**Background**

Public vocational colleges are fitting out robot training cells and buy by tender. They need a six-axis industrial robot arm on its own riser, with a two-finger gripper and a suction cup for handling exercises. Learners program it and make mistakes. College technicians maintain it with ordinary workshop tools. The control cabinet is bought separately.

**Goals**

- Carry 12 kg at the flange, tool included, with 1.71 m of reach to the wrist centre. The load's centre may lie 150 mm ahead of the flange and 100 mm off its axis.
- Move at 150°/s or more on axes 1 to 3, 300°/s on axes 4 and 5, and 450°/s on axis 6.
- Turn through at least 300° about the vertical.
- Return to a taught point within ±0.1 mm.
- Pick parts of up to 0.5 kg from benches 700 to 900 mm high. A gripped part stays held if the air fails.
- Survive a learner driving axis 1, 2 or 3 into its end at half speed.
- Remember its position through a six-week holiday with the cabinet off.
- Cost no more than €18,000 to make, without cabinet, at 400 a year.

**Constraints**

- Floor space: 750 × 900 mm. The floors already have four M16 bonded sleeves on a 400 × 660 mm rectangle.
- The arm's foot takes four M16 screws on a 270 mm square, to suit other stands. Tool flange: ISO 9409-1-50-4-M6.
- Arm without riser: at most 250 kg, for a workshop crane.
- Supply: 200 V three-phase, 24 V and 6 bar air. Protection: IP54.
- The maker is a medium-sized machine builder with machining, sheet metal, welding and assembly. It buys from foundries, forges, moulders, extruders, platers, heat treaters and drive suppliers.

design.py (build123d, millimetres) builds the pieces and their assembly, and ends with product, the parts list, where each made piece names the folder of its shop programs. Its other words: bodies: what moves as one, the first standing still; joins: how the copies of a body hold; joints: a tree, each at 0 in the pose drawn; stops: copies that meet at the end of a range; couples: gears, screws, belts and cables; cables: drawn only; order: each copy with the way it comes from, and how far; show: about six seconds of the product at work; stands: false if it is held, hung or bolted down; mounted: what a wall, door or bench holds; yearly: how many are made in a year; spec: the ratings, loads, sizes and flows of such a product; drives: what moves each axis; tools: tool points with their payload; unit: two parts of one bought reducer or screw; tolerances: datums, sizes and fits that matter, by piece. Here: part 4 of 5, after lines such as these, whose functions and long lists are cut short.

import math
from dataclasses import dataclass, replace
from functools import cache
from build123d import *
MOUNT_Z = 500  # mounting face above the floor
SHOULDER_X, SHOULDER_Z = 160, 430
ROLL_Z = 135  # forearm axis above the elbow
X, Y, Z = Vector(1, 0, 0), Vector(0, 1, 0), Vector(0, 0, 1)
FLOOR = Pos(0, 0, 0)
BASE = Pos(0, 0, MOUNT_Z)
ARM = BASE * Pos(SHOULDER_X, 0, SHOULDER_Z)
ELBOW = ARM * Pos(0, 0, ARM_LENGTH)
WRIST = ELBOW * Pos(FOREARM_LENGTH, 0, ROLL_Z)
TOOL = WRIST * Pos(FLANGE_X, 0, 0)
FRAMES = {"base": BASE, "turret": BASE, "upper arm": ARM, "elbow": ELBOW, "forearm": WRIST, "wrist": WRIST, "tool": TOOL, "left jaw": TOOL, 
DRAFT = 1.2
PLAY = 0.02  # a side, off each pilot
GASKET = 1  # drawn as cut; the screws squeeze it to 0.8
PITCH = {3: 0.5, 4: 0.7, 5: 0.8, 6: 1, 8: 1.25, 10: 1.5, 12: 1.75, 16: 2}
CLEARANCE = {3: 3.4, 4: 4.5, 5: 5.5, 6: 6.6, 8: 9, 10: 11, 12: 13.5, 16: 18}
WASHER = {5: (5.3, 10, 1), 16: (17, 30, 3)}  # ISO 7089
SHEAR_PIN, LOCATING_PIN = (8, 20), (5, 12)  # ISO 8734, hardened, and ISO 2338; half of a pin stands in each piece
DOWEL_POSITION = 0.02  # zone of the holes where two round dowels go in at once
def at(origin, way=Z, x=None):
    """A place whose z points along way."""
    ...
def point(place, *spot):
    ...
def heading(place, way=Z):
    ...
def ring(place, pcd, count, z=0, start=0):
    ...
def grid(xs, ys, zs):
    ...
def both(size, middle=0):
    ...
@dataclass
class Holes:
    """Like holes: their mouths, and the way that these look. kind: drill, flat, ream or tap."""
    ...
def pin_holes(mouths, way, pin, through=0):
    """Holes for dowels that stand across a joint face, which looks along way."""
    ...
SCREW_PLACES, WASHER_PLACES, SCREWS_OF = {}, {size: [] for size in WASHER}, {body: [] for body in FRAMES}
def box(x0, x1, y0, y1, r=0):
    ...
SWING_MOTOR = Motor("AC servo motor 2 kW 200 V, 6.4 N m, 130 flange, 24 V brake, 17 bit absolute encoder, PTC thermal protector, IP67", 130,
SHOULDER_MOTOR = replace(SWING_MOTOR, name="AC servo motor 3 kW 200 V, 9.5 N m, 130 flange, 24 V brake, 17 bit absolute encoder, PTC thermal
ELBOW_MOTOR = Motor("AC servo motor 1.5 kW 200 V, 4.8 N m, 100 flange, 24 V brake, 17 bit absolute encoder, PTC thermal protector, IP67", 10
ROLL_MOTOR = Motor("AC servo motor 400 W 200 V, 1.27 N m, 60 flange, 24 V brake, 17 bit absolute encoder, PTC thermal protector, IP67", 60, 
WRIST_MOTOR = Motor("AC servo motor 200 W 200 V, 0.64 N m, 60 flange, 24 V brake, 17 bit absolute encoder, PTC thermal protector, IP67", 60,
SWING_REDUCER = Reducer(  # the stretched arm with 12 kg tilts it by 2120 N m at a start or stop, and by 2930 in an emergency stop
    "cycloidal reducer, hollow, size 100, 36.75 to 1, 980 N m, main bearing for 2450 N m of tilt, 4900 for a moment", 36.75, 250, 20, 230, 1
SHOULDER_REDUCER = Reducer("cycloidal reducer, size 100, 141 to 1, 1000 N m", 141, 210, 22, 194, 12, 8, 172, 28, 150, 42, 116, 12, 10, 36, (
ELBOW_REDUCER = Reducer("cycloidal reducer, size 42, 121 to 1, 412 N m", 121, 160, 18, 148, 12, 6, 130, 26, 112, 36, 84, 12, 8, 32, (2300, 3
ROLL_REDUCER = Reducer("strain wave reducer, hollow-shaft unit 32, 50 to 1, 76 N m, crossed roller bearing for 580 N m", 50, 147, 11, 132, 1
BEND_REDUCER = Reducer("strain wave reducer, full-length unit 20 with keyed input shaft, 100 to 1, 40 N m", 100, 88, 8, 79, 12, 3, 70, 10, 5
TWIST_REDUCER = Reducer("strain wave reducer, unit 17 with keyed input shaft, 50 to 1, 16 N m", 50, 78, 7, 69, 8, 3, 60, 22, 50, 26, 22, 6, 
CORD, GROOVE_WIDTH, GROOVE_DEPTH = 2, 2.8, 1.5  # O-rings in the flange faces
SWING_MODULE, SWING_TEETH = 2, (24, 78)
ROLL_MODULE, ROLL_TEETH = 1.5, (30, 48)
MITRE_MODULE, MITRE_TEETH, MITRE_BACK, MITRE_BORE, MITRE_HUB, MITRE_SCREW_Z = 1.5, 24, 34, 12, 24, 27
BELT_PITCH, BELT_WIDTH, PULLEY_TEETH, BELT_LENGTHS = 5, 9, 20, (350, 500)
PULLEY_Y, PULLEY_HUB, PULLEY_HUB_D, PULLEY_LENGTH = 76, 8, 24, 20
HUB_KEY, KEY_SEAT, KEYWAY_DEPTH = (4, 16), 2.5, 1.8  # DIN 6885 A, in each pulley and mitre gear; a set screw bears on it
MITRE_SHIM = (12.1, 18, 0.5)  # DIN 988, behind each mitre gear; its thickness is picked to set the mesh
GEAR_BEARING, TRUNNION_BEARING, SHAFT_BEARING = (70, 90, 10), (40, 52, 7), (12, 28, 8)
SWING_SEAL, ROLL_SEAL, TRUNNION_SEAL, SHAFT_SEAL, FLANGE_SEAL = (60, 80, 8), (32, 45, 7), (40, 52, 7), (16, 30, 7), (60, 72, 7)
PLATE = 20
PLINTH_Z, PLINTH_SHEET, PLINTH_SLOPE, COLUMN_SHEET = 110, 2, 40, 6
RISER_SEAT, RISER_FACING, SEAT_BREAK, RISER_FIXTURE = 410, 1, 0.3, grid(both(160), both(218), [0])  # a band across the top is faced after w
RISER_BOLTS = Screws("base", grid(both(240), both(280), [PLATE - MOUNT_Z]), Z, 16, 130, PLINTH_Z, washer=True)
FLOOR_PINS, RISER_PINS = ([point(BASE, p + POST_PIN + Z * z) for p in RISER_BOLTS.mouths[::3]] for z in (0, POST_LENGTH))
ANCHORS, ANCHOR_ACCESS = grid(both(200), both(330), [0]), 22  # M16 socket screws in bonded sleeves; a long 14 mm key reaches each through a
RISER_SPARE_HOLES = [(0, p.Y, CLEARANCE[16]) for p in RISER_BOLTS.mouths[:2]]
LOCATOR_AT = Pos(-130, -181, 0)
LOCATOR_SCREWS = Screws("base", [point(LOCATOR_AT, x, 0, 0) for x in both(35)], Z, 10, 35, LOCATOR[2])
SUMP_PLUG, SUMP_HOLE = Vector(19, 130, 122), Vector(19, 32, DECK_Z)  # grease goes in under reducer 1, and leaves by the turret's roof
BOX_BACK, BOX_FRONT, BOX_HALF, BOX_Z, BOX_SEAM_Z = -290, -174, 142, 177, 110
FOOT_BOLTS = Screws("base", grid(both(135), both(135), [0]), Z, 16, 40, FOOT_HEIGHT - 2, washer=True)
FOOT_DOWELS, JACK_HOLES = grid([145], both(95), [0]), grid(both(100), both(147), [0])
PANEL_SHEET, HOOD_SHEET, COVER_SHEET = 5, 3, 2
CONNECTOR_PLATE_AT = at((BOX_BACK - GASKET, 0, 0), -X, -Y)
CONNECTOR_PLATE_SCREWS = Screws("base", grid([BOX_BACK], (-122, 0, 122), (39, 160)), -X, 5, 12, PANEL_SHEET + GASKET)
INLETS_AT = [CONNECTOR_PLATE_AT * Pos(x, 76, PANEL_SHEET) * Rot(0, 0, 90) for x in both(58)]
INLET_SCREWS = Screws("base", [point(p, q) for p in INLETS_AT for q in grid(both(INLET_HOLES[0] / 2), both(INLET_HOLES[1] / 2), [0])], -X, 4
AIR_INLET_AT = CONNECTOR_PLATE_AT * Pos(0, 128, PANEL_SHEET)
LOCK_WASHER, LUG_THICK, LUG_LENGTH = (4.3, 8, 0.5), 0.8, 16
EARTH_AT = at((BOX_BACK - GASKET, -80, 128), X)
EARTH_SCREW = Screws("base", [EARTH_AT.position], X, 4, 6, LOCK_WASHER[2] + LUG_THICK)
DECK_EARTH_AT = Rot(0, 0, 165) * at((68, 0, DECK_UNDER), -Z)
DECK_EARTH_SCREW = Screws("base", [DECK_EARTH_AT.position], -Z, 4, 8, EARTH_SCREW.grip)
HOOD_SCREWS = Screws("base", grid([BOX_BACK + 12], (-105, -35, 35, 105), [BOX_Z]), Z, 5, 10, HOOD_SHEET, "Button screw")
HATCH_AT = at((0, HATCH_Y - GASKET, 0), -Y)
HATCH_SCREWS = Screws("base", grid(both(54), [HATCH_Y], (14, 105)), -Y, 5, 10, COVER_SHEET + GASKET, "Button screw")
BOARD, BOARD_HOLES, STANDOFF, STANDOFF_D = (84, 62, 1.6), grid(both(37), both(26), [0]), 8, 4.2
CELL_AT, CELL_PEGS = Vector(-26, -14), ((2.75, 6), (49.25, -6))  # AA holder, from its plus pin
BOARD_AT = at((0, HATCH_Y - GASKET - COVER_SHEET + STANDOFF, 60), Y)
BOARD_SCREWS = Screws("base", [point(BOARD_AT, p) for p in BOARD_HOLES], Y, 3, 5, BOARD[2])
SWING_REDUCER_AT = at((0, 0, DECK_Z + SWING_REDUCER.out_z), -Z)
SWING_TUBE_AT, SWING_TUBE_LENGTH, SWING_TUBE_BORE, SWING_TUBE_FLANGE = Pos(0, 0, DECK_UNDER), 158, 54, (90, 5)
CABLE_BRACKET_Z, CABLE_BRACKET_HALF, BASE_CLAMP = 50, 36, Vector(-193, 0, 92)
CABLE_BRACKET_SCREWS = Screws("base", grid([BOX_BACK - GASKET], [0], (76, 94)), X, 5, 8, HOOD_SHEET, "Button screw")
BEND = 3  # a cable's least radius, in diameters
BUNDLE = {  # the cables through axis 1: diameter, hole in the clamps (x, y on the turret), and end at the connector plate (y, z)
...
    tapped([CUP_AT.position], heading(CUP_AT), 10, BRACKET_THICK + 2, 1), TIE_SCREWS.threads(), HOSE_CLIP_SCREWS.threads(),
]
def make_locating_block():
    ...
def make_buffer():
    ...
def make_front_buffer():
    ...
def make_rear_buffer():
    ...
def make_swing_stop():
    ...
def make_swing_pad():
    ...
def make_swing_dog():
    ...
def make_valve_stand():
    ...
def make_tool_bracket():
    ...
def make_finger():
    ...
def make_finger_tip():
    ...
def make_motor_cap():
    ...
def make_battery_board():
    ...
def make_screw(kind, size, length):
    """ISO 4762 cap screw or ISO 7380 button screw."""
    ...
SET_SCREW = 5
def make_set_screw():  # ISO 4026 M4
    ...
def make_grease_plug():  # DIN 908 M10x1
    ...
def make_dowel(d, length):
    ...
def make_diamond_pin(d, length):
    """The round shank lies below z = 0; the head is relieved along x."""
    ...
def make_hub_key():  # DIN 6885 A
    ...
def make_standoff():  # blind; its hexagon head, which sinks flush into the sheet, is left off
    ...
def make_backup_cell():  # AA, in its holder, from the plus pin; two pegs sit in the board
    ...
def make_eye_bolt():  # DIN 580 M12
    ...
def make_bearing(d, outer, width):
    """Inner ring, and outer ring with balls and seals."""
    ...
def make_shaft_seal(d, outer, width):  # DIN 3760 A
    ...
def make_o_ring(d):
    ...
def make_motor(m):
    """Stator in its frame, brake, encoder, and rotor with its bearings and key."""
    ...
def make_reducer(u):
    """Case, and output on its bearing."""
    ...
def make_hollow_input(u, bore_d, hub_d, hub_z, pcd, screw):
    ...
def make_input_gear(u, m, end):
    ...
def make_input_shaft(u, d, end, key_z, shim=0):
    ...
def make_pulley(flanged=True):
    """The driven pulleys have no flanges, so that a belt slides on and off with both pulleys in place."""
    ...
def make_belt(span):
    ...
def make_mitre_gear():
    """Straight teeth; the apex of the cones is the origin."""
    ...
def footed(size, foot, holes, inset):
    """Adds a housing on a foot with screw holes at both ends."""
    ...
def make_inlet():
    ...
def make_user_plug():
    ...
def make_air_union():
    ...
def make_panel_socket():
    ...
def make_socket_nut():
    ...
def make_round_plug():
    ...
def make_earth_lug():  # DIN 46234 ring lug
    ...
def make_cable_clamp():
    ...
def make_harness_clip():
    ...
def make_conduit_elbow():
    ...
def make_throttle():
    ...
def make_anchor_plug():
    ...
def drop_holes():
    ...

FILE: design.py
def make_grommet():
    r = DROP_HOLE[2] / 2 + 0.2  # tight in its hole
    with BuildPart() as grommet:
        revolve(Plane.XZ * sketch([(0, 3), (r + 3, 3, 1.5), (r + 3, 0), (r, 0), (r, -HOUSING_WALL), (r + 1.5, -HOUSING_WALL), (r - 1, -HOUSING_WALL - 3), (0, -HOUSING_WALL - 3)]), Axis.Z)
        drop_holes()
    return grommet.part


def make_cap_grommet():
    (width, length), rim = CAP_NOTCH, BARREL_Y[0] - DROP_HOLE[1]
    taper = length * math.tan(math.radians(CAP_NOTCH_LEAN))
    with BuildPart() as grommet:
        for lip, low, high in ((2, 0, 2), (0, -CAP_WALL, 0), (2, -CAP_WALL - 2, -CAP_WALL)):
            side = [(width / 2 + lip - taper, rim - length - lip, CAP_FILLET), (width / 2 + lip, rim, 0)]
            add(prism(sketch(side + [(-x, y, r) for x, y, r in side[::-1]]), low, high))
        drop_holes()
    return grommet.part


def make_valve_island():
    with BuildPart() as island:
        footed((*VALVES[:2], 24), VALVE_SCREWS.grip, grid([0], both(42), [0]), 12)
        for k, y in enumerate(VALVE_SLICES):
            add(prism(sketch(box(-26, 26, *both(VALVE_WIDTH / 2, y), 3)), 24, VALVES[2] - (12 if k else 0)))
        add(turned(tube(6, 11, 12), at(VALVE_INLET, -X)))
        add([turned(tube(4, 8.4, 8), at(p, Y)) for p in VALVE_OUTLETS])
    return island.part


def make_terminal_box():
    with BuildPart() as case:
        footed(TERMINALS, VALVE_SCREWS.grip, grid([0], both(42), [0]), 12)
        chamfer(case.faces().sort_by(Axis.Z)[-1].edges(), 3)
    return case.part


def make_hose_clamp():
    with BuildPart() as clamp:
        extrude(sketch(centred((CLAMP_WIDTH - 4, 2 * CLAMP_R - 4), 3)), CLAMP_HEIGHT)
        axis = at((0, 0, CLAMP_HEIGHT), X)
        add(turned([(0, -CLAMP_WIDTH / 2), (CLAMP_R, -CLAMP_WIDTH / 2, 6), (CLAMP_R, CLAMP_WIDTH / 2, 6), (0, CLAMP_WIDTH / 2)], axis))
        add(prism(wrap([(y, 0, CLAMP_EAR[1]) for y in both(CLAMP_EAR[0])]), *both(CLAMP_WIDTH / 4), axis))  # hinge and lock of its lid
        cut(turned([(0, -CLAMP_WIDTH / 2), (HOSE_D / 2 + 8, -CLAMP_WIDTH / 2), (HOSE_D / 2 + 1, -3), (HOSE_D / 2 + 1, 3), (HOSE_D / 2 + 8, CLAMP_WIDTH / 2), (0, CLAMP_WIDTH / 2)], axis))
        machine(holes=[Holes(CLAMP_HOLES, -Z, 6, 12, "flat")])
    return clamp.part


HOSE_CLIP_OFFSET = Vector(0, 20, 0)


def make_hose_clip():
    with BuildPart() as clip:
        add(prism(sketch(box(-6, 6, -18, 6, 2)), -3, 0, SIDE))
        add(turned(tube(HOSE_D + 1, HOSE_D + 6, 10), Pos(HOSE_CLIP_OFFSET - Z * 17)))
        add(prism(sketch(box(-4, 4, 2, 6)), -16, -8))
        machine(holes=[Holes([Y * 3], Y, CLEARANCE[4], 3, "flat")])
    return clip.part


def make_tie_mount():
    with BuildPart() as mount:
        extrude(sketch(centred((22, 12), 2)), 8)
        cut(prism(sketch(centred((9, 14))), 3, 8))
        Hole(CLEARANCE[4] / 2)
    return mount.part


def make_cup_plunger():  # drawn at rest, as one piece, without its spring and travel
    with BuildPart() as plunger:
        add(turned([(1.2, -CUP_TAIL), (4.5, -CUP_TAIL), (4.5, 16 - CUP_TAIL), (3, 16 - CUP_TAIL), (3, -22), (5, -22), (5, 12), (3.5, 12), (3.5, CUP_REACH - 14), (2.5, CUP_REACH - 14), (2.5, CUP_REACH - 6), (1.2, CUP_REACH - 6)]))
        with BuildSketch():
            RegularPolygon(7, 6, major_radius=False)
            Circle(2, mode=Mode.SUBTRACT)
        extrude(amount=4)
    return plunger.part


def make_suction_cup():
    return lathe_part([(2.5, -14), (6, -14), (6, -7), (CUP_D / 2, -1), (CUP_D / 2, 0), (CUP_D / 2 - 1, 0), (2.5, -5)])


def jaw_runner(grow, y0, y1):
    return prism(sketch([(s * (x + grow), z) for s in (1, -1) for x, z in [(7, -9 - grow), (7, grow - 4), (4, grow - 4), (4, 0.2)][::s]]), -y1, -y0, SIDE)


def make_gripper_body():
    with BuildPart() as body:
        extrude(sketch(centred(GRIPPER, 3)), GRIPPER[2])
        cut(*(prism(sketch(box(*both(2, p.X), *both(2, p.Y))), 0, GRIPPER[2]) for p in grid(both(GRIPPER[0] / 2), both(12), [0]) + grid([0], both(GRIPPER[1] / 2), [0])))  # switch grooves
        add(prism(sketch(centred(RAIL, 1)), GRIPPER[2], GRIPPER[2] + RAIL[2]))
        cut(*(GRIPPER_AT.inverse() * p * jaw_runner(0.04, -JAW[1] / 2 - JAW_STROKE, JAW[1] / 2) for p in JAWS_AT))
        machine(holes=[Holes(grid([0], both(18), [0]), -Z, 5, 12, "flat"), Holes(GRIPPER_PORTS, X, 5, 6, "flat"), pin_holes(GRIPPER_PINS, -Z, LOCATING_PIN),
                       *(Holes(grid(both(10), [s * GRIPPER[1] / 2], [48]), Y * s, 4.2, 8, "flat") for s in (1, -1))])  # the last are for mounting it by a side
    return body.part


def make_gripper_sensor():
    with BuildPart() as sensor:
        extrude(sketch(box(-1.95, 1.95, -2, 3)), 22)
        add(prism(sketch(box(-4, 4, 0, 5, 1)), 12, 22))
    return sensor.part


def make_gripper_jaw():
    with BuildPart() as jaw:
        add(prism(sketch(centred(JAW)), 0.1, JAW[2]))
        add(jaw_runner(0, *both(JAW[1] / 2)))
        machine(holes=[Holes(grid([0], [JAW[1] / 2], FINGER_HOLES), Y, 4, JAW[1], "flat")])
    return jaw.part


# ================================================================ assembly
MITRES_AT = [CROSS_AXIS, TWIST_AXIS * Rot(0, 0, 180 / MITRE_TEETH)]
SET_SCREWS_AT = [p * key_place(d, z) * at(Y * (HUB_KEY[0] + SET_SCREW), Y) for hubs, d, z in ((PULLEYS_AT, WRIST_MOTOR.shaft, PULLEY_HUB / 2), (MITRES_AT, MITRE_BORE, MITRE_SCREW_Z)) for p in hubs]
PLUGS_AT = [
    BASE * at(RING_PLUG, X), BASE * at(RECESS_PLUG, -Y), BASE * at(ROOF_PLUG, Z), BASE * at(SUMP_PLUG, Y), *(ARM * at(p, Y) for p in ARM_PLUGS),
    *(ELBOW * at(p, -Y) for p in ROLL_PLUGS), ELBOW * at(BARREL_PLUG, -X), *(WRIST * p for p in WRIST_PLUGS_AT),
]
KEYS_AT = [*(CROSS_AXIS * p for p in SHAFT_KEYS_AT), MITRES_AT[1] * SHAFT_KEYS_AT[0], CROSS_AXIS * key_place(WRIST_MOTOR.shaft, -PULLEY_KEY_Y)]
BUFFERS_AT = [ARM * p for p in ELBOW_BUFFERS_AT]
SHEAR_PINS_AT = [*(BASE * at(p) for p in SWING_DOG_PINS), *map(at, FLOOR_PINS + RISER_PINS)]
LOCATING_PINS_AT = [WRIST * at(FOREARM_PIN[0], X), *(TOOL * at(p, X) for p in TOOL_PINS), TOOL * GRIPPER_AT * Pos(GRIPPER_PINS[0])]
OUTPUT_PINS_AT = [ARM * at(p, -Y, (p - hub.position).project_to_plane(Plane.XZ)) for p, hub in zip(OUTPUT_PINS, OUTPUTS_AT)]
LARGE_MOTORS_AT = [BASE * SWING_MOTOR_AT, BASE * SHOULDER_MOTOR_AT]
ROLL_ROTOR_AT = ELBOW * ROLL_MOTOR_AT * Rot(0, 0, 180 / ROLL_TEETH[0])
IN_REDUCER = Pos(0, 0, GROOVE_DEPTH / 2)
OVER = Rot(180, 0, 0)
EARTHS_AT = [BASE * EARTH_AT, BASE * DECK_EARTH_AT, ELBOW * ARM_EARTH_AT, ARM * DUCT_EARTH_AT]
DROP_GROMMET_AT = Pos(0, 0, GEAR_CASE_Z[0]) * Rot(-DRAFT, 0, 0) * at((*DROP_HOLE[:2], 0), -Z)
CAP_GROMMET_AT = Pos(DROP_HOLE[0], BARREL_Y[0], CAP[1] / 2) * Rot(CAP_DRAFT, 0, 0) * Pos(0, DROP_HOLE[1] - BARREL_Y[0], 0)


def motor_o_ring(m):
    d, z = m.o_ring()
    return Pos(0, 0, z) * make_o_ring(d)


def in_output(unit):
    return Pos(0, 0, unit.out_z - GROOVE_DEPTH / 2)


def screws(kind, size, length):
    screw = make_screw(kind, size, length)
    return [place * screw for place in SCREW_PLACES[kind, size, length]]


def washers(size):
    washer = lathe_part(tube(*WASHER[size], 0.1))
    return [place * washer for place in WASHER_PLACES[size]]


if __name__ == "__main__":
    post, shell, buffer, finger = make_plinth_post(), make_riser_shell(), make_buffer(), make_finger()
    wrist_cover, cover_gasket, motor_plate = make_wrist_cover(), make_cover_gasket(), make_motor_plate()
    swing_motor, shoulder_motor, elbow_motor, roll_motor, wrist_motor = map(make_motor, (SWING_MOTOR, SHOULDER_MOTOR, ELBOW_MOTOR, ROLL_MOTOR, WRIST_MOTOR))
    swing_reducer, shoulder_reducer, elbow_reducer = map(make_reducer, (SWING_REDUCER, SHOULDER_REDUCER, ELBOW_REDUCER))
    roll_reducer, bend_reducer, twist_reducer = map(make_reducer, (ROLL_REDUCER, BEND_REDUCER, TWIST_REDUCER))
    gear_bearing, trunnion_bearing, shaft_bearing = (make_bearing(*size) for size in (GEAR_BEARING, TRUNNION_BEARING, SHAFT_BEARING))
    pulley, mitre, set_screw, plug, eye, inlet, union = make_pulley(), make_mitre_gear(), make_set_screw(), make_grease_plug(), make_eye_bolt(), make_inlet(), make_air_union()
    clamp, clip, tie_mount, jaw, foot_dowel = make_hose_clamp(), make_hose_clip(), make_tie_mount(), make_gripper_jaw(), make_dowel(12, 24)
    standoff, spacer = make_standoff(), lathe_part(tube(6.4, 14, GUARD_SPACER))
    lock_washer, earth_lug, throttle = lathe_part(tube(*LOCK_WASHER, 0.1)), make_earth_lug(), make_throttle()
    harness_clip, plain_pulley = make_harness_clip(), make_pulley(flanged=False)
    cable_clamp, swing_pad, shaft_key, shear_pin, locating_pin = make_cable_clamp(), make_swing_pad(), make_hub_key(), make_dowel(*SHEAR_PIN), make_dowel(*LOCATING_PIN)
    sleeve, shim = lathe_part(tube(*BUFFER_SLEEVE, 0.2)), lathe_part(tube(*MITRE_SHIM, 0.1))
    finger_tip, sensor, diamond_pin = make_finger_tip(), make_gripper_sensor(), make_diamond_pin(*SHEAR_PIN)
    anchor_plug, panel_socket, socket_nut, round_plug = make_anchor_plug(), make_panel_socket(), make_socket_nut(), make_round_plug()
    bend_input_end = PULLEY_Y + BEND_REDUCER_AT.position.Y
    assembly = Compound(children=[
        FLOOR * make_floor_plate(),  # Floor plate-1
        *[BASE * Pos(p) * post for p in RISER_BOLTS.mouths],  # Plinth post
        at((0, 0, PLATE + POST_SHOULDER + PLINTH_SHEET), -Z) * make_plinth_cover(),  # Plinth cover-1
        *[Pos(p + Z * (PLATE + POST_SHOULDER + PLINTH_SHEET)) * anchor_plug for p in ANCHORS],  # Anchor plug
        Pos(0, 0, PLINTH_Z) * make_riser_foot(),  # Riser foot-1
        *[p * shell for p in COLUMN_AT],  # Riser shell
        Pos(0, 0, MOUNT_Z + RISER_FACING - PLATE) * make_riser_top(),  # Riser top-1
        BASE * LOCATOR_AT * make_locating_block(),  # Locating block-1
        *[BASE * Pos(p - Z * 12) * foot_dowel for p in FOOT_DOWELS],  # Foot dowel
        BASE * make_base(),  # Base-1

        BASE * CONNECTOR_PLATE_AT * Pos(0, 0, -GASKET) * make_connector_gasket(),  # Connector gasket-1
        BASE * CONNECTOR_PLATE_AT * make_connector_plate(),  # Connector plate-1
        BASE * INLETS_AT[0] * inlet,  # Power connector-1
        BASE * INLETS_AT[1] * inlet,  # Signal connector-1
        *[p * union for p in (BASE * AIR_INLET_AT, ELBOW * AIR_OUTLET_AT)],  # Air union
        BASE * Pos(0, 0, BOX_Z) * make_connector_hood(),  # Connector hood-1
        BASE * HATCH_AT * Pos(0, 0, -GASKET) * make_battery_gasket(),  # Battery gasket-1
        BASE * HATCH_AT * make_battery_cover(),  # Battery cover-1
        *[BASE * BOARD_AT * Pos(p - Z * STANDOFF) * standoff for p in BOARD_HOLES],  # Standoff
        BASE * BOARD_AT * make_battery_board(),  # Battery board-1
        BASE * BOARD_AT * Pos(CELL_AT + Z * BOARD[2]) * make_backup_cell(),  # Backup cell-1
        BASE * SWING_TUBE_AT * make_swing_cable_tube(),  # Swing cable tube-1
        BASE * SWING_TUBE_AT * Pos(0, 0, -SWING_TUBE_FLANGE[1]) * make_tube_bush(),  # Tube bush-1
        BASE * Pos(0, 0, CABLE_BRACKET_Z) * make_cable_bracket(),  # Cable bracket-1
        *[BASE * p * cable_clamp for p in CABLE_CLAMPS_AT],  # Cable clamp
        BASE * SWING_STOP_AT * make_swing_stop(),  # Swing stop-1
        *[BASE * SWING_STOP_AT * Pos(0, y, 0) * swing_pad for y in both((SWING_SLOT[1] + SWING_STOP[1]) / 4)],  # Swing pad
        *[p * buffer for p in BUFFERS_AT],  # Buffer
        BASE * FRONT_BUFFER_AT * make_front_buffer(),  # Front buffer-1
        BASE * SHOULDER_BUFFER_AT * make_rear_buffer(),  # Rear buffer-1
        *[p * Pos(q) * sleeve for p in (BASE * SHOULDER_BUFFER_AT, *BUFFERS_AT, BASE * FRONT_BUFFER_AT) for q in BUFFER_HOLES],  # Buffer sleeve
        *[p * Pos(0, 0, -SHEAR_PIN[1] / 2) * shear_pin for p in SHEAR_PINS_AT],  # Shear pin
        *[p * Pos(0, 0, -LOCATING_PIN[1] / 2) * locating_pin for p in LOCATING_PINS_AT],  # Locating pin
        *[p * diamond_pin for p in OUTPUT_PINS_AT],  # Arm diamond pin
        TOOL * GRIPPER_AT * at(GRIPPER_PINS[1], Z, GRIPPER_PINS[0] - GRIPPER_PINS[1]) * make_diamond_pin(*LOCATING_PIN),  # Gripper diamond pin-1
        BASE * SWING_REDUCER_AT * swing_reducer[0],  # Swing reducer case-1
        BASE * SWING_REDUCER_AT * swing_reducer[1],  # Swing reducer output-1
        BASE * SWING_REDUCER_AT * make_hollow_input(SWING_REDUCER, SWING_BORE, SWING_INPUT_D, SWING_INPUT_Z, SWING_INPUT_PCD, 5),  # Swing reducer input-1
        BASE * SWING_REDUCER_AT * IN_REDUCER * make_o_ring(SWING_REDUCER.body + 2),  # Swing O-ring-1
        BASE * SWING_REDUCER_AT * in_output(SWING_REDUCER) * make_o_ring(SWING_REDUCER.out_seal + 2),  # Swing output O-ring-1
        BASE * SWING_TUBE_AT * IN_REDUCER * make_o_ring(SWING_SEAL[0]),  # Tube O-ring-1
        BASE * SWING_GEAR_AT * make_swing_gear(),  # Swing gear-1
        BASE * Pos(0, 0, GEAR_BEARING_Z) * gear_bearing[0],  # Gear bearing inner ring-1
        BASE * Pos(0, 0, GEAR_BEARING_Z) * gear_bearing[1],  # Gear bearing outer ring-1
        BASE * Pos(0, 0, SWING_SEAL_Z) * OVER * make_shaft_seal(*SWING_SEAL),  # Swing seal-1
        BASE * make_turret(),  # Turret-1
        BASE * SWING_DOG_AT * make_swing_dog(),  # Swing dog-1
        *[BASE * Pos(p) * Rot(0, 0, 50) * eye for p in (*EYES, FAR_EYE)],  # Eye bolt
        *[p * plug for p in PLUGS_AT],  # Grease plug
        BASE * SWING_MOTOR_AT * swing_motor[0],  # Swing motor stator-1
        BASE * SWING_MOTOR_AT * swing_motor[1],  # Swing motor brake-1
        BASE * SWING_MOTOR_AT * swing_motor[2],  # Swing motor encoder-1
        BASE * SWING_MOTOR_AT * swing_motor[3],  # Swing motor rotor-1
        BASE * SHOULDER_MOTOR_AT * shoulder_motor[0],  # Shoulder motor stator-1
        BASE * SHOULDER_MOTOR_AT * shoulder_motor[1],  # Shoulder motor brake-1
        BASE * SHOULDER_MOTOR_AT * shoulder_motor[2],  # Shoulder motor encoder-1
        BASE * SHOULDER_MOTOR_AT * shoulder_motor[3],  # Shoulder motor rotor-1
        *[p * motor_o_ring(SWING_MOTOR) for p in LARGE_MOTORS_AT],  # Large motor O-ring
        BASE * SWING_MOTOR_AT * make_swing_pinion(),  # Swing pinion-1
        BASE * SWING_MOTOR_AT * Pos(0, 0, SWING_MOTOR.reach + HUB_OVERHANG) * lathe_part(tube(*SWING_WASHER, 0.2)),  # Swing washer-1
        BASE * at((0, SWING_GUARD_Y[0], 0), Y, -X) * make_swing_motor_guard(),  # Swing motor guard-1
        *[BASE * Pos(p) * spacer for p in BRACKET_SCREWS.mouths],  # Spacer
        BASE * GUARD_BRACKET_AT * make_guard_bracket(),  # Guard bracket-1
        BASE * at((SHOULDER_X, 0, GUARD_Z[1]), -Z) * make_shoulder_motor_guard(),  # Shoulder motor guard-1
        BASE * SHOULDER_REDUCER_AT * shoulder_reducer[0],  # Shoulder reducer case-1
        BASE * SHOULDER_REDUCER_AT * shoulder_reducer[1],  # Shoulder reducer output-1
        BASE * SHOULDER_MOTOR_AT * make_input_gear(SHOULDER_REDUCER, SHOULDER_MOTOR, 92),  # Shoulder reducer input-1
        BASE * SHOULDER_REDUCER_AT * IN_REDUCER * make_o_ring(SHOULDER_REDUCER.body + 2),  # Shoulder O-ring-1
        BASE * SHOULDER_REDUCER_AT * in_output(SHOULDER_REDUCER) * make_o_ring(SHOULDER_REDUCER.out_seal + 2),  # Shoulder output O-ring-1
        BASE * CLIP_PLATE_AT * make_clip_plate(),  # Clip plate-1
        *[p * harness_clip for p in (BASE * TURRET_CLIP_AT, *(ARM * q for q in ARM_CLIPS_AT))],  # Harness clip
        ARM * make_upper_arm(),  # Upper arm-1
        ARM * PRESSURE_RINGS_AT[0] * make_shoulder_pressure_ring(),  # Shoulder pressure ring-1
        ARM * PRESSURE_RINGS_AT[1] * make_elbow_pressure_ring(),  # Elbow pressure ring-1
        ARM * DOG_AT * make_shoulder_dog(),  # Shoulder dog-1
        ARM * at((0, ARM_Y[1] + DUCT_HEIGHT, 0), -Y) * make_harness_cover(),  # Harness cover-1
        ELBOW * ELBOW_REDUCER_AT * elbow_reducer[0],  # Elbow reducer case-1
        ELBOW * ELBOW_REDUCER_AT * elbow_reducer[1],  # Elbow reducer output-1
        ELBOW * ELBOW_MOTOR_AT * make_input_gear(ELBOW_REDUCER, ELBOW_MOTOR, 105),  # Elbow reducer input-1
        ELBOW * ELBOW_REDUCER_AT * IN_REDUCER * make_o_ring(ELBOW_REDUCER.body + 2),  # Elbow O-ring-1
        ELBOW * ELBOW_REDUCER_AT * in_output(ELBOW_REDUCER) * make_o_ring(ELBOW_REDUCER.out_seal + 2),  # Elbow output O-ring-1
        ELBOW * make_elbow_housing(),  # Elbow housing-1
        ELBOW * ELBOW_MOTOR_AT * elbow_motor[0],  # Elbow motor stator-1
        ELBOW * ELBOW_MOTOR_AT * elbow_motor[1],  # Elbow motor brake-1
        ELBOW * ELBOW_MOTOR_AT * elbow_motor[2],  # Elbow motor encoder-1
        ELBOW * ELBOW_MOTOR_AT * elbow_motor[3],  # Elbow motor rotor-1
        ELBOW * ELBOW_MOTOR_AT * motor_o_ring(ELBOW_MOTOR),  # Elbow motor O-ring-1
        ELBOW * CAP_AT * make_motor_cap(),  # Motor cap-1
        ELBOW * ROLL_MOTOR_AT * roll_motor[0],  # Roll motor stator-1
        ELBOW * ROLL_MOTOR_AT * roll_motor[1],  # Roll motor brake-1
        ELBOW * ROLL_MOTOR_AT * roll_motor[2],  # Roll motor encoder-1
        ROLL_ROTOR_AT * roll_motor[3],  # Roll motor rotor-1
        ELBOW * ROLL_MOTOR_AT * motor_o_ring(ROLL_MOTOR),  # Roll motor O-ring-1
        ROLL_ROTOR_AT * make_roll_pinion(),  # Roll pinion-1
        ROLL_ROTOR_AT * Pos(0, 0, ROLL_MOTOR.reach + HUB_OVERHANG) * lathe_part(tube(*ROLL_WASHER, 0.2)),  # Roll washer-1
        ELBOW * ROLL_GEAR_AT * make_roll_gear(),  # Roll gear-1
        ELBOW * ROLL_REDUCER_AT * roll_reducer[0],  # Roll reducer case-1
        ELBOW * ROLL_REDUCER_AT * roll_reducer[1],  # Roll reducer output-1
        ELBOW * ROLL_REDUCER_AT * make_hollow_input(ROLL_REDUCER, ROLL_BORE, ROLL_INPUT_D, ROLL_INPUT_Z, ROLL_INPUT_PCD, 4),  # Roll reducer input-1
        ELBOW * ROLL_REDUCER_AT * IN_REDUCER * make_o_ring(ROLL_REDUCER.body + 2),  # Roll O-ring-1
        ELBOW * ROLL_REDUCER_AT * in_output(ROLL_REDUCER) * make_o_ring(ROLL_REDUCER.out_seal + 2),  # Roll output O-ring-1
        ELBOW * ROLL_AXIS * Pos(0, 0, GEAR_CASE_X) * make_shaft_seal(*ROLL_SEAL),  # Roll seal-1
        ELBOW * ROLL_FLANGE_AT * make_roll_flange(),  # Roll flange-1
        ELBOW * ROLL_FLANGE_AT * Pos(0, 0, ROLL_OUTPUT_SCREWS.grip - ROLL_TUBE_LENGTH) * make_roll_cable_tube(),  # Roll cable tube-1
        ELBOW * make_motor_housing(),  # Motor housing-1
        ELBOW * ENTRY_AT * make_conduit_elbow(),  # Conduit elbow-1
        ELBOW * DROP_GROMMET_AT * make_grommet(),  # Grommet-1
        ELBOW * CAP_GROMMET_AT * make_cap_grommet(),  # Cap grommet-1
        *[p * lock_washer for p in EARTHS_AT],  # Lock washer
        *[p * Pos(0, 0, LOCK_WASHER[2]) * earth_lug for p in EARTHS_AT],  # Earth lug
        ELBOW * REAR_PLATE_AT * Pos(0, 0, -GASKET) * make_rear_gasket(),  # Rear gasket-1
        ELBOW * REAR_PLATE_AT * make_rear_plate(),  # Rear plate-1
        ELBOW * PLUG_BRACKET_AT * make_plug_bracket(),  # Plug bracket-1
        *[ELBOW * p * panel_socket for p in SOCKETS_AT[::2]],  # Power socket
        *[ELBOW * p * panel_socket for p in SOCKETS_AT[1::2]],  # Encoder socket
        *[ELBOW * p * socket_nut for p in SOCKETS_AT],  # Socket nut
        *[ELBOW * p * Pos(0, 0, SOCKET_NOSE) * round_plug for p in SOCKETS_AT[::2]],  # Power plug
        *[ELBOW * p * Pos(0, 0, SOCKET_NOSE) * round_plug for p in SOCKETS_AT[1::2]],  # Encoder plug
        ELBOW * USER_PLUG_AT * make_user_plug(),  # User connector-1
        ELBOW * STAND_AT * make_valve_stand(),  # Valve stand-1
        ELBOW * Pos(0, 0, VALVE_PLATE_Z) * make_valve_plate(),  # Valve plate-1
        ELBOW * VALVES_AT * make_valve_island(),  # Valve island-1
        ELBOW * TERMINALS_AT * make_terminal_box(),  # Terminal box-1
        ELBOW * Pos(0, 0, BAR_Z) * make_hose_bar(),  # Hose bar-1
        *[ELBOW * p * clamp for p in CLAMPS_AT],  # Hose clamp
        WRIST * make_forearm(),  # Forearm-1
        *[WRIST * p * Pos(0, 0, -GASKET) * cover_gasket for p in COVERS_AT],  # Cover gasket
        *[WRIST * p * wrist_cover for p in COVERS_AT],  # Wrist cover
        *[WRIST * p * wrist_motor[0] for p in WRIST_MOTORS_AT],  # Wrist motor stator
        *[WRIST * p * wrist_motor[1] for p in WRIST_MOTORS_AT],  # Wrist motor brake
        *[WRIST * p * wrist_motor[2] for p in WRIST_MOTORS_AT],  # Wrist motor encoder
        *[WRIST * p * wrist_motor[3] for p in WRIST_MOTORS_AT],  # Wrist motor rotor
        *[WRIST * p * motor_plate for p in WRIST_MOTORS_AT],  # Motor plate
        *[WRIST * p * pulley for p in PULLEYS_AT[::2]],  # Pulley
        *[WRIST * p * plain_pulley for p in PULLEYS_AT[1::2]],  # Plain pulley
        WRIST * at((-BELT_SPANS[0] / 2, -PULLEY_Y, 0), -Y) * make_belt(BELT_SPANS[0]),  # Bend belt-1
        WRIST * at((-BELT_SPANS[1] / 2, PULLEY_Y, 0), Y) * make_belt(BELT_SPANS[1]),  # Twist belt-1
        *[WRIST * p * set_screw for p in SET_SCREWS_AT],  # Set screw
        WRIST * BEND_REDUCER_AT * bend_reducer[0],  # Bend reducer case-1
        WRIST * BEND_REDUCER_AT * bend_reducer[1],  # Bend reducer output-1
        WRIST * BEND_REDUCER_AT * Rot(0, 0, 180) * make_input_shaft(BEND_REDUCER, WRIST_MOTOR.shaft, bend_input_end + PULLEY_LENGTH, bend_input_end + PULLEY_KEY_Y - PULLEY_Y),  # Bend reducer input-1
        WRIST * make_wrist_body(),  # Wrist body-1
        WRIST * CROSS_AXIS * make_trunnion(),  # Trunnion-1
        WRIST * CROSS_AXIS * Pos(0, 0, TRUNNION_BEARING_Y) * trunnion_bearing[0],  # Trunnion bearing inner ring-1
        WRIST * CROSS_AXIS * Pos(0, 0, TRUNNION_BEARING_Y) * trunnion_bearing[1],  # Trunnion bearing outer ring-1
        WRIST * CROSS_AXIS * make_bearing_cap(),  # Bearing cap-1
        WRIST * CROSS_AXIS * Pos(0, 0, CAP_MOUTH_Y) * make_shaft_seal(*TRUNNION_SEAL),  # Trunnion seal-1
        WRIST * CROSS_AXIS * Pos(0, 0, CAP_SEAL_Y + SHAFT_SEAL[2]) * OVER * make_shaft_seal(*SHAFT_SEAL),  # Shaft seal-1
        WRIST * CROSS_AXIS * make_cross_shaft(),  # Cross shaft-1
        WRIST * CROSS_AXIS * Pos(0, 0, SHAFT_SPACER_Y) * make_shaft_spacer(),  # Shaft spacer-1
        *[WRIST * p * at((0, 0, 0), Y, Z) * shaft_key for p in KEYS_AT],  # Shaft key
        *[WRIST * CROSS_AXIS * Pos(0, 0, y) * shaft_bearing[0] for y in SHAFT_BEARINGS_Y],  # Shaft bearing inner ring
        *[WRIST * CROSS_AXIS * Pos(0, 0, y) * shaft_bearing[1] for y in SHAFT_BEARINGS_Y],  # Shaft bearing outer ring
        *[WRIST * p * mitre for p in MITRES_AT],  # Mitre gear
        *[WRIST * p * Pos(0, 0, MITRE_BACK) * shim for p in MITRES_AT],  # Mitre shim
        WRIST * TWIST_REDUCER_AT * twist_reducer[0],  # Twist reducer case-1
        WRIST * TWIST_REDUCER_AT * twist_reducer[1],  # Twist reducer output-1
        WRIST * MITRES_AT[1] * Pos(0, 0, WRIST_FRONT) * make_input_shaft(TWIST_REDUCER, MITRE_BORE, WRIST_FRONT - 16, WRIST_FRONT - MITRE_KEY_Z, MITRE_SHIM[2]),  # Twist reducer input-1
        WRIST * TWIST_REDUCER_AT * make_wrist_nose(),  # Wrist nose-1
        WRIST * TWIST_REDUCER_AT * Pos(0, 0, NOSE_LENGTH) * OVER * make_shaft_seal(*FLANGE_SEAL),  # Flange seal-1
        TOOL * TWIST_AXIS * make_tool_flange(),  # Tool flange-1
        TOOL * at(STEM_DOWEL[0], X, STEM_DOWEL[0]) * make_diamond_pin(*FLANGE_PIN),  # Flange dowel-1
        TOOL * TWIST_AXIS * make_tool_stem(),  # Tool stem-1
        TOOL * make_tool_bracket(),  # Tool bracket-1
        *[TOOL * at(p, -Y, x) * tie_mount for p, x in zip(TIE_MOUNTS, (*(heading(w, X) for w in WINGS_AT), Z))],  # Tie mount
        *[TOOL * Pos(p) * clip for p in HOSE_CLIPS],  # Hose clip
        TOOL * CUP_AT * make_cup_plunger(),  # Cup plunger-1
        TOOL * CUP_AT * Pos(0, 0, CUP_REACH) * make_suction_cup(),  # Suction cup-1
        TOOL * GRIPPER_AT * make_gripper_body(),  # Gripper body-1
        *[TOOL * GRIPPER_AT * at(p, X, -Z) * throttle for p in GRIPPER_PORTS],  # Throttle
        *[TOOL * p * jaw for p in JAWS_AT],  # Gripper jaw
        *[TOOL * p * finger for p in JAWS_AT],  # Finger
        *[TOOL * p * finger_tip for p in JAWS_AT],  # Finger tip
        *[TOOL * p * sensor for p in SENSORS_AT],  # Gripper sensor
        *washers(5),  # Washer M5
        *washers(16),  # Washer M16
        *screws("Button screw", 5, 8),  # Button screw M5x8
        *screws("Button screw", 5, 10),  # Button screw M5x10
        *screws("Cap screw", 3, 5),  # Cap screw M3x5
        *screws("Cap screw", 3, 14),  # Cap screw M3x14
        *screws("Cap screw", 4, 6),  # Cap screw M4x6
        *screws("Cap screw", 4, 8),  # Cap screw M4x8
        *screws("Cap screw", 4, 10),  # Cap screw M4x10
        *screws("Cap screw", 4, 12),  # Cap screw M4x12
        *screws("Cap screw", 4, 14),  # Cap screw M4x14
        *screws("Cap screw", 4, 16),  # Cap screw M4x16
        *screws("Cap screw", 5, 12),  # Cap screw M5x12
        *screws("Cap screw", 5, 14),  # Cap screw M5x14
        *screws("Cap screw", 5, 16),  # Cap screw M5x16
        *screws("Cap screw", 5, 20),  # Cap screw M5x20
        *screws("Cap screw", 5, 25),  # Cap screw M5x25
        *screws("Cap screw", 6, 14),  # Cap screw M6x14
        *screws("Cap screw", 6, 16),  # Cap screw M6x16
        *screws("Cap screw", 6, 20),  # Cap screw M6x20
        *screws("Cap screw", 6, 25),  # Cap screw M6x25
        *screws("Cap screw", 6, 30),  # Cap screw M6x30
        *screws("Cap screw", 6, 35),  # Cap screw M6x35
        *screws("Cap screw", 6, 75),  # Cap screw M6x75
        *screws("Cap screw", 8, 25),  # Cap screw M8x25
        *screws("Cap screw", 8, 30),  # Cap screw M8x30
        *screws("Cap screw", 8, 35),  # Cap screw M8x35
        *screws("Cap screw", 10, 25),  # Cap screw M10x25
        *screws("Cap screw", 10, 35),  # Cap screw M10x35
        *screws("Cap screw", 10, 40),  # Cap screw M10x40
        *screws("Cap screw", 12, 45),  # Cap screw M12x45
        *screws("Cap screw", 16, 40),  # Cap screw M16x40
        *screws("Cap screw", 16, 130),  # Cap screw M16x130
        *screws("Cap screw", 16, 180),  # Cap screw M16x180
    ])


# ================================================================ product
WHITE, BLACK = "#f1f1ee paint", "#16181c paint"
A356, ALUMINIUM, S235, DC01, C45, GEAR_STEEL, NBR = "aluminium A356", "aluminium 6061-T6", "mild steel S235", "steel DC01", "steel C45", "case-hardening steel 16MnCr5", "rubber NBR"
MADE = {
    "Floor plate": (S235, "#55585a paint"), "Plinth post": (S235, "zinc steel"), "Plinth cover": (DC01, "#c4c6c6 paint"), "Riser foot": (S235, BLACK), "Riser shell": (S235, BLACK), "Riser top": (S235, BLACK),
    "Locating block": (ALUMINIUM, "aluminium"), "Base": ("cast iron", WHITE), "Connector gasket": (NBR, "black rubber"), "Connector plate": (S235, WHITE), "Connector hood": (DC01, BLACK),
    "Battery gasket": (NBR, "black rubber"), "Battery cover": (DC01, BLACK), "Battery board": ("FR4", "green"), "Swing cable tube": (C45, "blackened steel"), "Buffer": ("TPU", "#d9d2a8 plastic"),
    "Swing gear": (GEAR_STEEL, "steel"), "Swing pinion": (GEAR_STEEL, "steel"), "Turret": ("ductile iron", WHITE), "Swing dog": (C45, "blackened steel"),
    "Swing motor guard": (DC01, BLACK), "Guard bracket": (S235, BLACK), "Shoulder motor guard": (DC01, BLACK), "Upper arm": (A356, WHITE), "Shoulder dog": (C45, "brass"), "Harness cover": (DC01, BLACK),
    "Elbow housing": (A356, WHITE), "Motor cap": ("PC-ABS V0", "#16181c plastic"), "Roll pinion": (GEAR_STEEL, "steel"), "Roll gear": (GEAR_STEEL, "steel"), "Roll flange": (ALUMINIUM, WHITE),
    "Roll cable tube": (C45, "blackened steel"), "Motor housing": (A356, WHITE), "Rear plate": (S235, WHITE), "Valve stand": ("aluminium 6063-T6", "aluminium"), "Valve plate": (ALUMINIUM, "aluminium"),
    "Hose bar": (ALUMINIUM, "aluminium"), "Forearm": (A356, WHITE), "Cover gasket": (NBR, "light grey rubber"), "Wrist cover": (A356, WHITE), "Motor plate": (S235, "zinc steel"), "Wrist body": (A356, WHITE),
    "Trunnion": (C45, "blackened steel"), "Bearing cap": (ALUMINIUM, "aluminium"), "Cross shaft": ("alloy steel 42CrMo4", "blackened steel"), "Wrist nose": (ALUMINIUM, WHITE), "Tool flange": (C45, "nickel"),
    "Tool stem": (ALUMINIUM, "aluminium"), "Tool bracket": (ALUMINIUM, "aluminium"), "Finger": (ALUMINIUM, "black anodised"),
    "Swing stop": (C45, "blackened steel"), "Clip plate": (S235, "zinc steel"), "Rear gasket": (NBR, "black rubber"), "Swing pad": ("TPU", "black rubber"), "Tube bush": ("acetal (POM)", "white plastic"),
    "Cable bracket": (DC01, "zinc steel"), "Shoulder pressure ring": ("structural steel S355", "zinc steel"), "Elbow pressure ring": ("structural steel S355", "zinc steel"),
    "Front buffer": ("TPU", "#d9d2a8 plastic"), "Rear buffer": ("TPU", "#d9d2a8 plastic"), "Shaft spacer": (C45, "steel"), "Plug bracket": (DC01, "zinc steel"), "Finger tip": (ALUMINIUM, "black anodised"),
}


def threads(mouths, way, size, depth, pitch=None, male=False):
    return [{"male": male, "d": size, "pitch": pitch or PITCH[size], "from": p, "to": p + way * depth} for p in mouths]


def close_holes(mouths, way, place=FLOOR):
    """Dowel holes whose places the drawing holds closely; their mouths look along way, and the piece lies at place."""
    return [{"at": point(place.inverse(), p - way * 3), "size": "H7", "position": DOWEL_POSITION} for p in mouths]


def bought(name, finish, material, grams, **more):
    return {"bought": name, "finish": finish, "material": material, "grams": round(grams, 1), **more}


def motor_pieces(name, m):
    end = {"threads": threads([Z * m.reach], -Z, m.end_screw, 2.5 * m.end_screw)} if m.end_screw else {}
    return {f"{name} stator": bought(m.name, "black paint", "steel", 0.56 * m.grams), f"{name} brake": bought(m.name, "dark grey paint", "steel", 0.16 * m.grams),
            f"{name} encoder": bought(m.name, "black plastic", "aluminium", 0.04 * m.grams), f"{name} rotor": bought(m.name, "bright steel", "steel", 0.24 * m.grams, **end)}


def reducer_pieces(name, u, finish="grey steel", **more):
    return {f"{name} reducer case": bought(u.name, finish, "alloy steel", u.grams[0]), f"{name} reducer input": bought(u.name, "bright steel", "alloy steel", u.grams[2], **more),
            f"{name} reducer output": bought(u.name, "blackened steel", "bearing steel", u.grams[1], threads=threads(ring(FLOOR, u.out_pcd, u.out_count, u.out_z), -Z, u.out_screw, 2.5 * u.out_screw))}


def copies(name, *numbers):
    return [f"{name}-{k}" for k in numbers]

def each(*names):
    return [name if name[-1].isdigit() else f"{name}-1" for name in names]


def motor_case(name, k=1):
    return [f"{name} motor {part}-{k}" for part in ("stator", "brake", "encoder")]


def motor(name, k=1):
    return [*motor_case(name, k), f"{name} motor rotor-{k}"]


def reducer(name):
    return [f"{name} reducer {part}-1" for part in ("case", "output", "input")]


def bearing(name, k=1):
    return [f"{name} bearing {part} ring-{k}" for part in ("inner", "outer")]


def hinge(name, fixed, moves, place, travel=None, way=Z):
    return {"name": name, "type": "hinge", "on": fixed, "moves": moves, "at": place.position, "axis": heading(place, way), **({"range": travel} if travel else {})}


def put(what, way=None, travel=60):
    names = what if isinstance(what, list) else [what if what[0] == "@" else each(what)[0]]
    return {"put": names, **({} if way is None else {"from": way, "travel": travel})}


def drive_in(joint):
    return put(joint.names, joint.way, joint.length + 5)


def drive_singly(joint):
    return [put(name, joint.way, joint.length + 5) for name in joint.washers + joint.names]


def fit(what, joint, travel=60):
    """A piece, and then the screws that hold it."""
    return [put(what, joint.way, travel), *([put(joint.washers, joint.way, 20)] if joint.washers else []), drive_in(joint)]


def fit_buffer(k, joint, name):
    return [put(name, joint.way), *fit(copies("Buffer sleeve", 2 * k - 1, 2 * k), joint)]


def group(name, *steps):
    return {"group": name, "steps": list(steps)}


def cable(d, *stations, finish="black rubber"):
    """A cable that rounds the corners (body, x, y, z) of a path, given in each link's own frame."""
    spots = [point(FRAMES[body], *spot) for body, *spot in stations]
    legs = [b - a for a, b in zip(spots, spots[1:])]
    if len(legs) == 1:
        return {"d": d, "finish": finish, "through": [[station[0], spot, legs[0].normalized()] for station, spot in zip(stations, spots)]}
    turns = [0, *(math.tan(math.radians(a.get_angle(b)) / 2) + 1e-3 for a, b in zip(legs, legs[1:])), 0]
    shares = [a / (a + b) for a, b in zip(turns, turns[1:])]
    through = [[stations[k + (share > 0.5)][0], spots[k] + legs[k] * share, legs[k].normalized()] for k, share in enumerate(shares)]
    return {"d": d, "finish": finish, "through": through[:1] + [b for a, b in zip(through, through[1:]) if (b[1] - a[1]).length > 3]}


def laid(line, body, run):
    """A stretch of one of the bundle's cables, along a run in a link's frame."""
    finish = AIR if line == "air" else EARTH if "earth" in line else "black rubber"
    return {"d": BUNDLE[line][0], "finish": finish, "through": [[body, point(FRAMES[body], spot), way] for spot, way in run]}


def bent(line, body, *spots):
    """A stretch that rounds the corners of a path at the cable's least radius."""
    return laid(line, body, rounded(spots, BEND * BUNDLE[line][0]))


def spliced(*stretches):
    """One cable of several stretches; it curves freely from the end of each to the start of the next."""
    through = [station for stretch in stretches for station in stretch["through"]]
    return {**stretches[0], "through": [a for a, b in zip(through, through[1:]) if (b[1] - a[1]).length > 1] + through[-1:]}


def via(body, *spots):
    return [(body, *spot) for spot in spots]


def into(mouth, way, run):
    """The last two corners of a cable that enters a socket, which looks along way."""
    return mouth + way * run, mouth


def plugged(m, place, which, way, run):
    """The same for a motor's power (0) or encoder (1) plug, whose outlet swivels."""
    half = 0.35 * m.encoder if abs(way.dot(heading(place))) > 0.5 else 0.9 * m.socket
    return into(point(place, m.sockets()[which]) + way * half, way, run)


def through_axis_1(line, top=CHIMNEY_Z + 10, *onward):
    """A cable of the bundle: from its connector's pins through the lower clamp, round the slack loop, and up through tube and upper clamp to the height top."""
    _, hole, pins = BUNDLE[line]
    run = [(spot, -way) for spot, way in abreast(FREE_RUN, Vector(hole))[::-1]]
    return spliced(bent(line, "base", *into(Vector(INLET_X, *pins), X, 17)[::-1], *into(run[0][0], -X, 17)), laid(line, "base", run[1:-1]), bent(line, "turret", run[-1][0], (*hole, top), *onward))


def from_sleeve(line, x, y, z, *onward):
    """A cable of the arm harness: out of the sleeve, round the conduit elbow at x, y from its middle, and down to the height z in the motor housing."""
    foot = point(ENTRY_AT, x, y, ENTRY_MOUTH.Z - ENTRY_BEND)
    run = rounded([IN_ENTRY + (0, y, -x), foot + Z * (ENTRY_BEND - x), foot], ENTRY_BEND - x)
    return spliced(laid(line, "elbow", run), bent(line, "elbow", foot, (foot.X, foot.Y, z), *onward))


def wrist_lead(line, k, y, z, back, beside, ahead, corner, run):
    """A lead of motor 5 or 6. From plug k it turns at x = back, runs forward beside the bracket, and from x = ahead twists along the roll tube, at y, z from its middle.
    A coil lets the motor be drawn out of its window and unplugged outside."""
    plug, place, which = point(SOCKETS_AT[k], 0, 0, SOCKET_NOSE + PLUG_LENGTH), WRIST_MOTORS_AT[k // 2], k % 2
    coil = abreast(WRIST_COIL, Vector(0, y, z))
    return spliced(bent(line, "elbow", plug, (back, plug.Y, plug.Z), *beside, *grid((ahead, GEAR_CASE_X - 8), [y], [ROLL_Z + z])), laid(line, "forearm", coil),
                   bent(line, "forearm", *into(coil[-1][0], X, 15)[::-1], corner, *plugged(WRIST_MOTOR, place, which, heading(place) * (1 - 2 * which), run)))


AIR, EARTH, INLET_X = "#1f4fc0 plastic", "green plastic", BOX_BACK - GASKET - PANEL_SHEET + 18
EARTH_D, LUG_MOUTH = BUNDLE["arm earth"][0], Vector(LUG_LENGTH, 0, LOCK_WASHER[2] + 2.2)
SOCKET_BACKS, DROPS = [point(p, 0, 0, -SOCKET_BACK) for p in SOCKETS_AT], [(DROP_HOLE[0] + x, DROP_HOLE[1]) for x, _ in DROP_CABLES]
WRIST_COIL = rounded([X * -570, X * -548, *(X * (24 * k - 515) + (Y * 33).rotate(Axis.X, 90 * k) for k in range(7)), X * -335, X * -322], 27)
IN_TURRET_CLIP, DUCT_Y, IN_ENTRY = point(TURRET_CLIP_AT, 0, 0, CLIP_R), ARM_Y[1] + CLIP_R, point(ENTRY_AT, ENTRY_MOUTH)
HOSE_START = Vector(-30, -112, 255)
CLAMP_Z = BAR_Z + BAR_THICK + CLAMP_HEIGHT
HOSE_END = HOSE_CLIPS[0] + HOSE_CLIP_OFFSET - Z * 26
GRIPPER_NAME = "pneumatic parallel gripper with double-acting cylinder, two pistons of 20 mm, 8 mm a jaw, 130 N at 6 bar, keeps 40 N of grip without air, with two position sensors"
CUP_NAME = "sprung suction cup holder M10x1 with 25 mm nitrile cup"
M12_RATINGS = {"Power": "keyed M, 5 poles and earth, 630 V 8 A", "Encoder": "keyed A, 8 poles, screened, 30 V 2 A"}
SOCKETS, ROUND_PLUGS = ([name for kind in M12_RATINGS for name in copies(f"{kind} {part}", 1, 2)] for part in ("socket", "plug"))
SOCKET_NUTS = copies("Socket nut", 1, 2, 3, 4)
SWING_RATIO, ROLL_RATIO = (teeth[1] / teeth[0] for teeth in (SWING_TEETH, ROLL_TEETH))

product = {
    "name": "Six-axis robot arm, 12 kg, 1.71 m, on its riser",
    "yearly": 400,
    "pieces": {
        **{name: {"folder": name.lower().replace(" ", "_"), "material": material, "finish": finish} for name, (material, finish) in MADE.items()},
        **{f"{kind} M{size}x{length}": {"bought": f"{'ISO4762' if kind == 'Cap screw' else 'ISO7380'} M{size}x{length}", "finish": "zinc steel" if size < 8 else "blackened steel"} for kind, size, length in SCREW_PLACES},  # the zinc is a flake coat
        **motor_pieces("Swing motor", SWING_MOTOR), **motor_pieces("Shoulder motor", SHOULDER_MOTOR), **motor_pieces("Elbow motor", ELBOW_MOTOR), **motor_pieces("Roll motor", ROLL_MOTOR), **motor_pieces("Wrist motor", WRIST_MOTOR),
        **reducer_pieces("Swing", SWING_REDUCER, threads=threads(ring(FLOOR, SWING_INPUT_PCD, 6, -SWING_INPUT_Z), Z, 5, 9.8)), **reducer_pieces("Shoulder", SHOULDER_REDUCER), **reducer_pieces("Elbow", ELBOW_REDUCER),
        **reducer_pieces("Roll", ROLL_REDUCER, WHITE, threads=threads(ring(FLOOR, ROLL_INPUT_PCD, 6, -ROLL_INPUT_Z), Z, 4, 7.8)), **reducer_pieces("Bend", BEND_REDUCER), **reducer_pieces("Twist", TWIST_REDUCER),
        **{f"{name}{face} O-ring": {"bought": f"ORING {d + 2}x{CORD}"} for name, u in (("Swing", SWING_REDUCER), ("Shoulder", SHOULDER_REDUCER), ("Elbow", ELBOW_REDUCER), ("Roll", ROLL_REDUCER)) for face, d in (("", u.body), (" output", u.out_seal))},
        **{f"{name} motor O-ring": {"bought": f"ORING {m.o_ring()[0]:g}x{CORD}"} for name, m in (("Large", SWING_MOTOR), ("Elbow", ELBOW_MOTOR), ("Roll", ROLL_MOTOR))}, "Tube O-ring": {"bought": f"ORING {SWING_SEAL[0]}x{CORD}"},
        **{f"{name} seal": bought("rotary shaft seal {} x {} x {}, type A, nbr".format(*size), "black rubber", NBR, size[1] / 4) for name, size in (("Swing", SWING_SEAL), ("Roll", ROLL_SEAL), ("Trunnion", TRUNNION_SEAL), ("Shaft", SHAFT_SEAL), ("Flange", FLANGE_SEAL))},
        **{f"Gear bearing {part} ring": bought("thin section bearing 70 x 90 x 10, radial, 12.1 kN", "bright steel", "bearing steel", 67) for part in ("inner", "outer")},
        **{f"Trunnion bearing {part} ring": bought("thin section bearing 40 x 52 x 7, radial, 3.4 kN", "bright steel", "bearing steel", 17) for part in ("inner", "outer")},
        **{f"Shaft bearing {part} ring": {"bought": "BEARING 6001"} for part in ("inner", "outer")},
        **{f"{name} belt": bought(f"timing belt round-tooth 5 mm, 9 wide, endless, {n} long, {n // BELT_PITCH} teeth", "black rubber", "rubber", n / 30, flexible=True) for name, n in zip(("Bend", "Twist"), BELT_LENGTHS)},
        **{name: bought(f"timing pulley HTD 5M, 20 teeth, 9 mm belt, bore 11 with keyway, {rim}", "aluminium", "aluminium", 28, threads=threads([Vector(0, PULLEY_HUB_D / 2, PULLEY_HUB / 2)], -Y, 4, 4.7))
           for name, rim in (("Pulley", "flanged"), ("Plain pulley", "without flanges"))},
        "Mitre gear": bought("mitre gear, module 1.5, 24 teeth, bore 12 with keyway, hardened", "bright steel", "alloy steel", 70, threads=threads([Vector(0, MITRE_HUB / 2, MITRE_SCREW_Z)], -Y, 4, 4.2)),
        **{f"Washer M{size}": {"bought": f"ISO7089 M{size}"} for size in WASHER},
        "Set screw": {"bought": f"ISO4026 M4x{SET_SCREW}"}, "Foot dowel": {"bought": "ISO2338 12x24"},
        "Locating pin": {"bought": "ISO2338 5x12"}, "Shear pin": bought("hardened dowel pin 8 m6 x 20, steel, ISO 8734", "bright steel", "steel", 7.8),
        **{name: bought(f"diamond locating pin, hardened steel, shank {d} m6, head {d - 2 * PLAY:g}, {length} long", "bright steel", "steel", grams)
           for name, (d, length), grams in (("Arm diamond pin", SHEAR_PIN, 6.5), ("Flange dowel", FLANGE_PIN, 2.2), ("Gripper diamond pin", LOCATING_PIN, 1.5))},
        "Shaft key": bought("parallel key DIN6885 A 4 x 4 x 16, steel C45", "bright steel", "steel", 1.9), "Mitre shim": bought("shim ring 12 x 18 x 0.5, steel, DIN 988", "bright steel", "steel", 0.5),
        "Buffer sleeve": bought("spacer sleeve 5.3 x 8 x 6", "zinc steel", "steel", 1.3),
        "Standoff": bought(f"closed-end press-in board spacer, M3, {STANDOFF} long, for a 4.2 hole", "zinc steel", "steel", 0.7, threads=threads([Z * STANDOFF], -Z, 3, STANDOFF / 2)),
        "Backup cell": bought("lithium thionyl chloride cell AA, 3.6 V 2.4 Ah, in a board holder with two pegs", "black plastic", "PA6", 25),
        "Swing washer": bought("shaft end washer 8.4 x 25 x 5", "zinc steel", "steel", 17), "Roll washer": bought("shaft end washer 5.3 x 20 x 2", "zinc steel", "steel", 4.6),
        "Spacer": bought(f"spacer sleeve 6.4 x 14 x {GUARD_SPACER}", "blackened steel", "steel", 19),
        "Eye bolt": bought("eye bolt DIN580 M12, 340 kg, steel C15E, yellow zinc", "brass", "steel", 163, threads=threads([Z * 0], -Z, 12, 20.5, male=True)),
        "Grease plug": bought("screw plug DIN908 M10x1, steel, hexagon socket 5", "zinc steel", "steel", 7.3, threads=threads([Z * 0], -Z, 10, 8, 1, True)),
        "Power connector": bought("heavy-duty panel connector, size 16B, 40 poles, 500 V 16 A, keyed", "grey paint", "aluminium", 230),
        "Signal connector": bought("heavy-duty panel connector, size 16B, 72 poles, 250 V 10 A, keyed", "grey paint", "aluminium", 230),
        "User connector": bought("heavy-duty panel connector with hood, 17 poles, 24 V 2 A, keyed", "grey paint", "aluminium", 170),
        **{f"{kind} socket": bought(f"M12 panel socket, rear mounting, {rating}", "nickel", "brass", 22,
                                    threads=threads([Z * SOCKET_NOSE], -Z, SOCKET_THREAD[0], SOCKET_NOSE + HOOD_SHEET, SOCKET_THREAD[1], True) + threads([Z * SOCKET_NOSE], -Z, PLUG_THREAD[0], PLUG_NOSE + 2, PLUG_THREAD[1]))
           for kind, rating in M12_RATINGS.items()},
        **{f"{kind} plug": bought(f"M12 cable plug, straight, {rating}", "black plastic", "PA6", 18, threads=threads([Z * 0], -Z, PLUG_THREAD[0], PLUG_NOSE, PLUG_THREAD[1], True)) for kind, rating in M12_RATINGS.items()},
        "Socket nut": bought("thin lock nut M16x1.5, 19 across flats", "nickel", "brass", 4, threads=threads([Z * 0], Z, SOCKET_THREAD[0], SOCKET_NUT[1], SOCKET_THREAD[1])),
        "Air union": bought("push-in bulkhead union for 6 mm tube, M12x1", "nickel", "brass", 22, threads=threads([Z * 0], -Z, 12, 18, 1, True)),
        "Grommet": bought("split rubber grommet for a 10 and a 6 mm cable, 36 hole, 5 wall", "black rubber", NBR, 15), "Cap grommet": bought("split slide-in rubber grommet for a 10 and a 6 mm cable, 24 slot, 2.5 wall", "black rubber", NBR, 7),
        "Harness clip": bought("lined steel cable clamp for a 36 mm bundle, band 12 wide, M5", "zinc steel", "steel", 23),
        "Conduit elbow": bought("flanged 90 degree conduit gland, split lengthwise, for a 36 mm harness sleeve, with its gasket", "black paint", "aluminium", 115),
        "Cable clamp": bought("split rubber cable clamp with collar, for sixteen cables, 59 x 19", "black rubber", NBR, 48),
        "Lock washer": bought("serrated lock washer DIN6798 A 4.3", "zinc steel", "steel", 0.1), "Earth lug": bought("ring cable lug DIN46234 4-2.5, for the earth wire", "tin", "copper", 1.3),
        "Valve island": bought("valve island: inlet check valve, two bistable 5/2 two-coil solenoid valves 24 V 1 W, and a vacuum ejector with a holding check valve and, on the cup's side of that, a 2/2 blow-off solenoid valve 24 V 1 W", "aluminium", "aluminium", 540),
        "Terminal box": bought("sensor and valve terminal box, 24 V 2 A", "#56606c plastic", "PA6", 130),
        "Hose clamp": bought("swivel holder for 26 mm corrugated conduit", "black plastic", "PA6", 130, threads=threads(CLAMP_HOLES, Z, 6, 12)), "Hose clip": bought("clip for 26 mm corrugated conduit", "black plastic", "PA6", 4),
        "Tie mount": bought("screw-on cable tie mount", "black plastic", "PA6", 1.5),
        "Cup plunger": bought(CUP_NAME, "nickel", "brass", 45, threads=threads([Z * 0], -Z, 10, 22, 1, True)), "Suction cup": bought(CUP_NAME, "black rubber", NBR, 3),
        "Gripper body": bought(GRIPPER_NAME, "aluminium", "aluminium", 380, threads=threads(grid([0], both(18), [0]), Z, 5, 12) + threads(GRIPPER_PORTS, -X, 5, 6)),
        "Throttle": bought("push-in elbow with throttle, M5, for 4 mm tube", "nickel", "brass", 10, threads=threads([Z * 0], -Z, 5, 4, male=True)),
        "Gripper jaw": bought(GRIPPER_NAME, "blackened steel", "steel", 45, threads=threads(grid([0], [JAW[1] / 2], FINGER_HOLES), -Y, 4, JAW[1])),
        "Gripper sensor": bought(GRIPPER_NAME, "black plastic", "PA6", 2),
        "Anchor plug": bought("flat rubber blanking plug, 22 hole, 2 wall", "#c4c6c6 plastic", NBR, 3),
    },
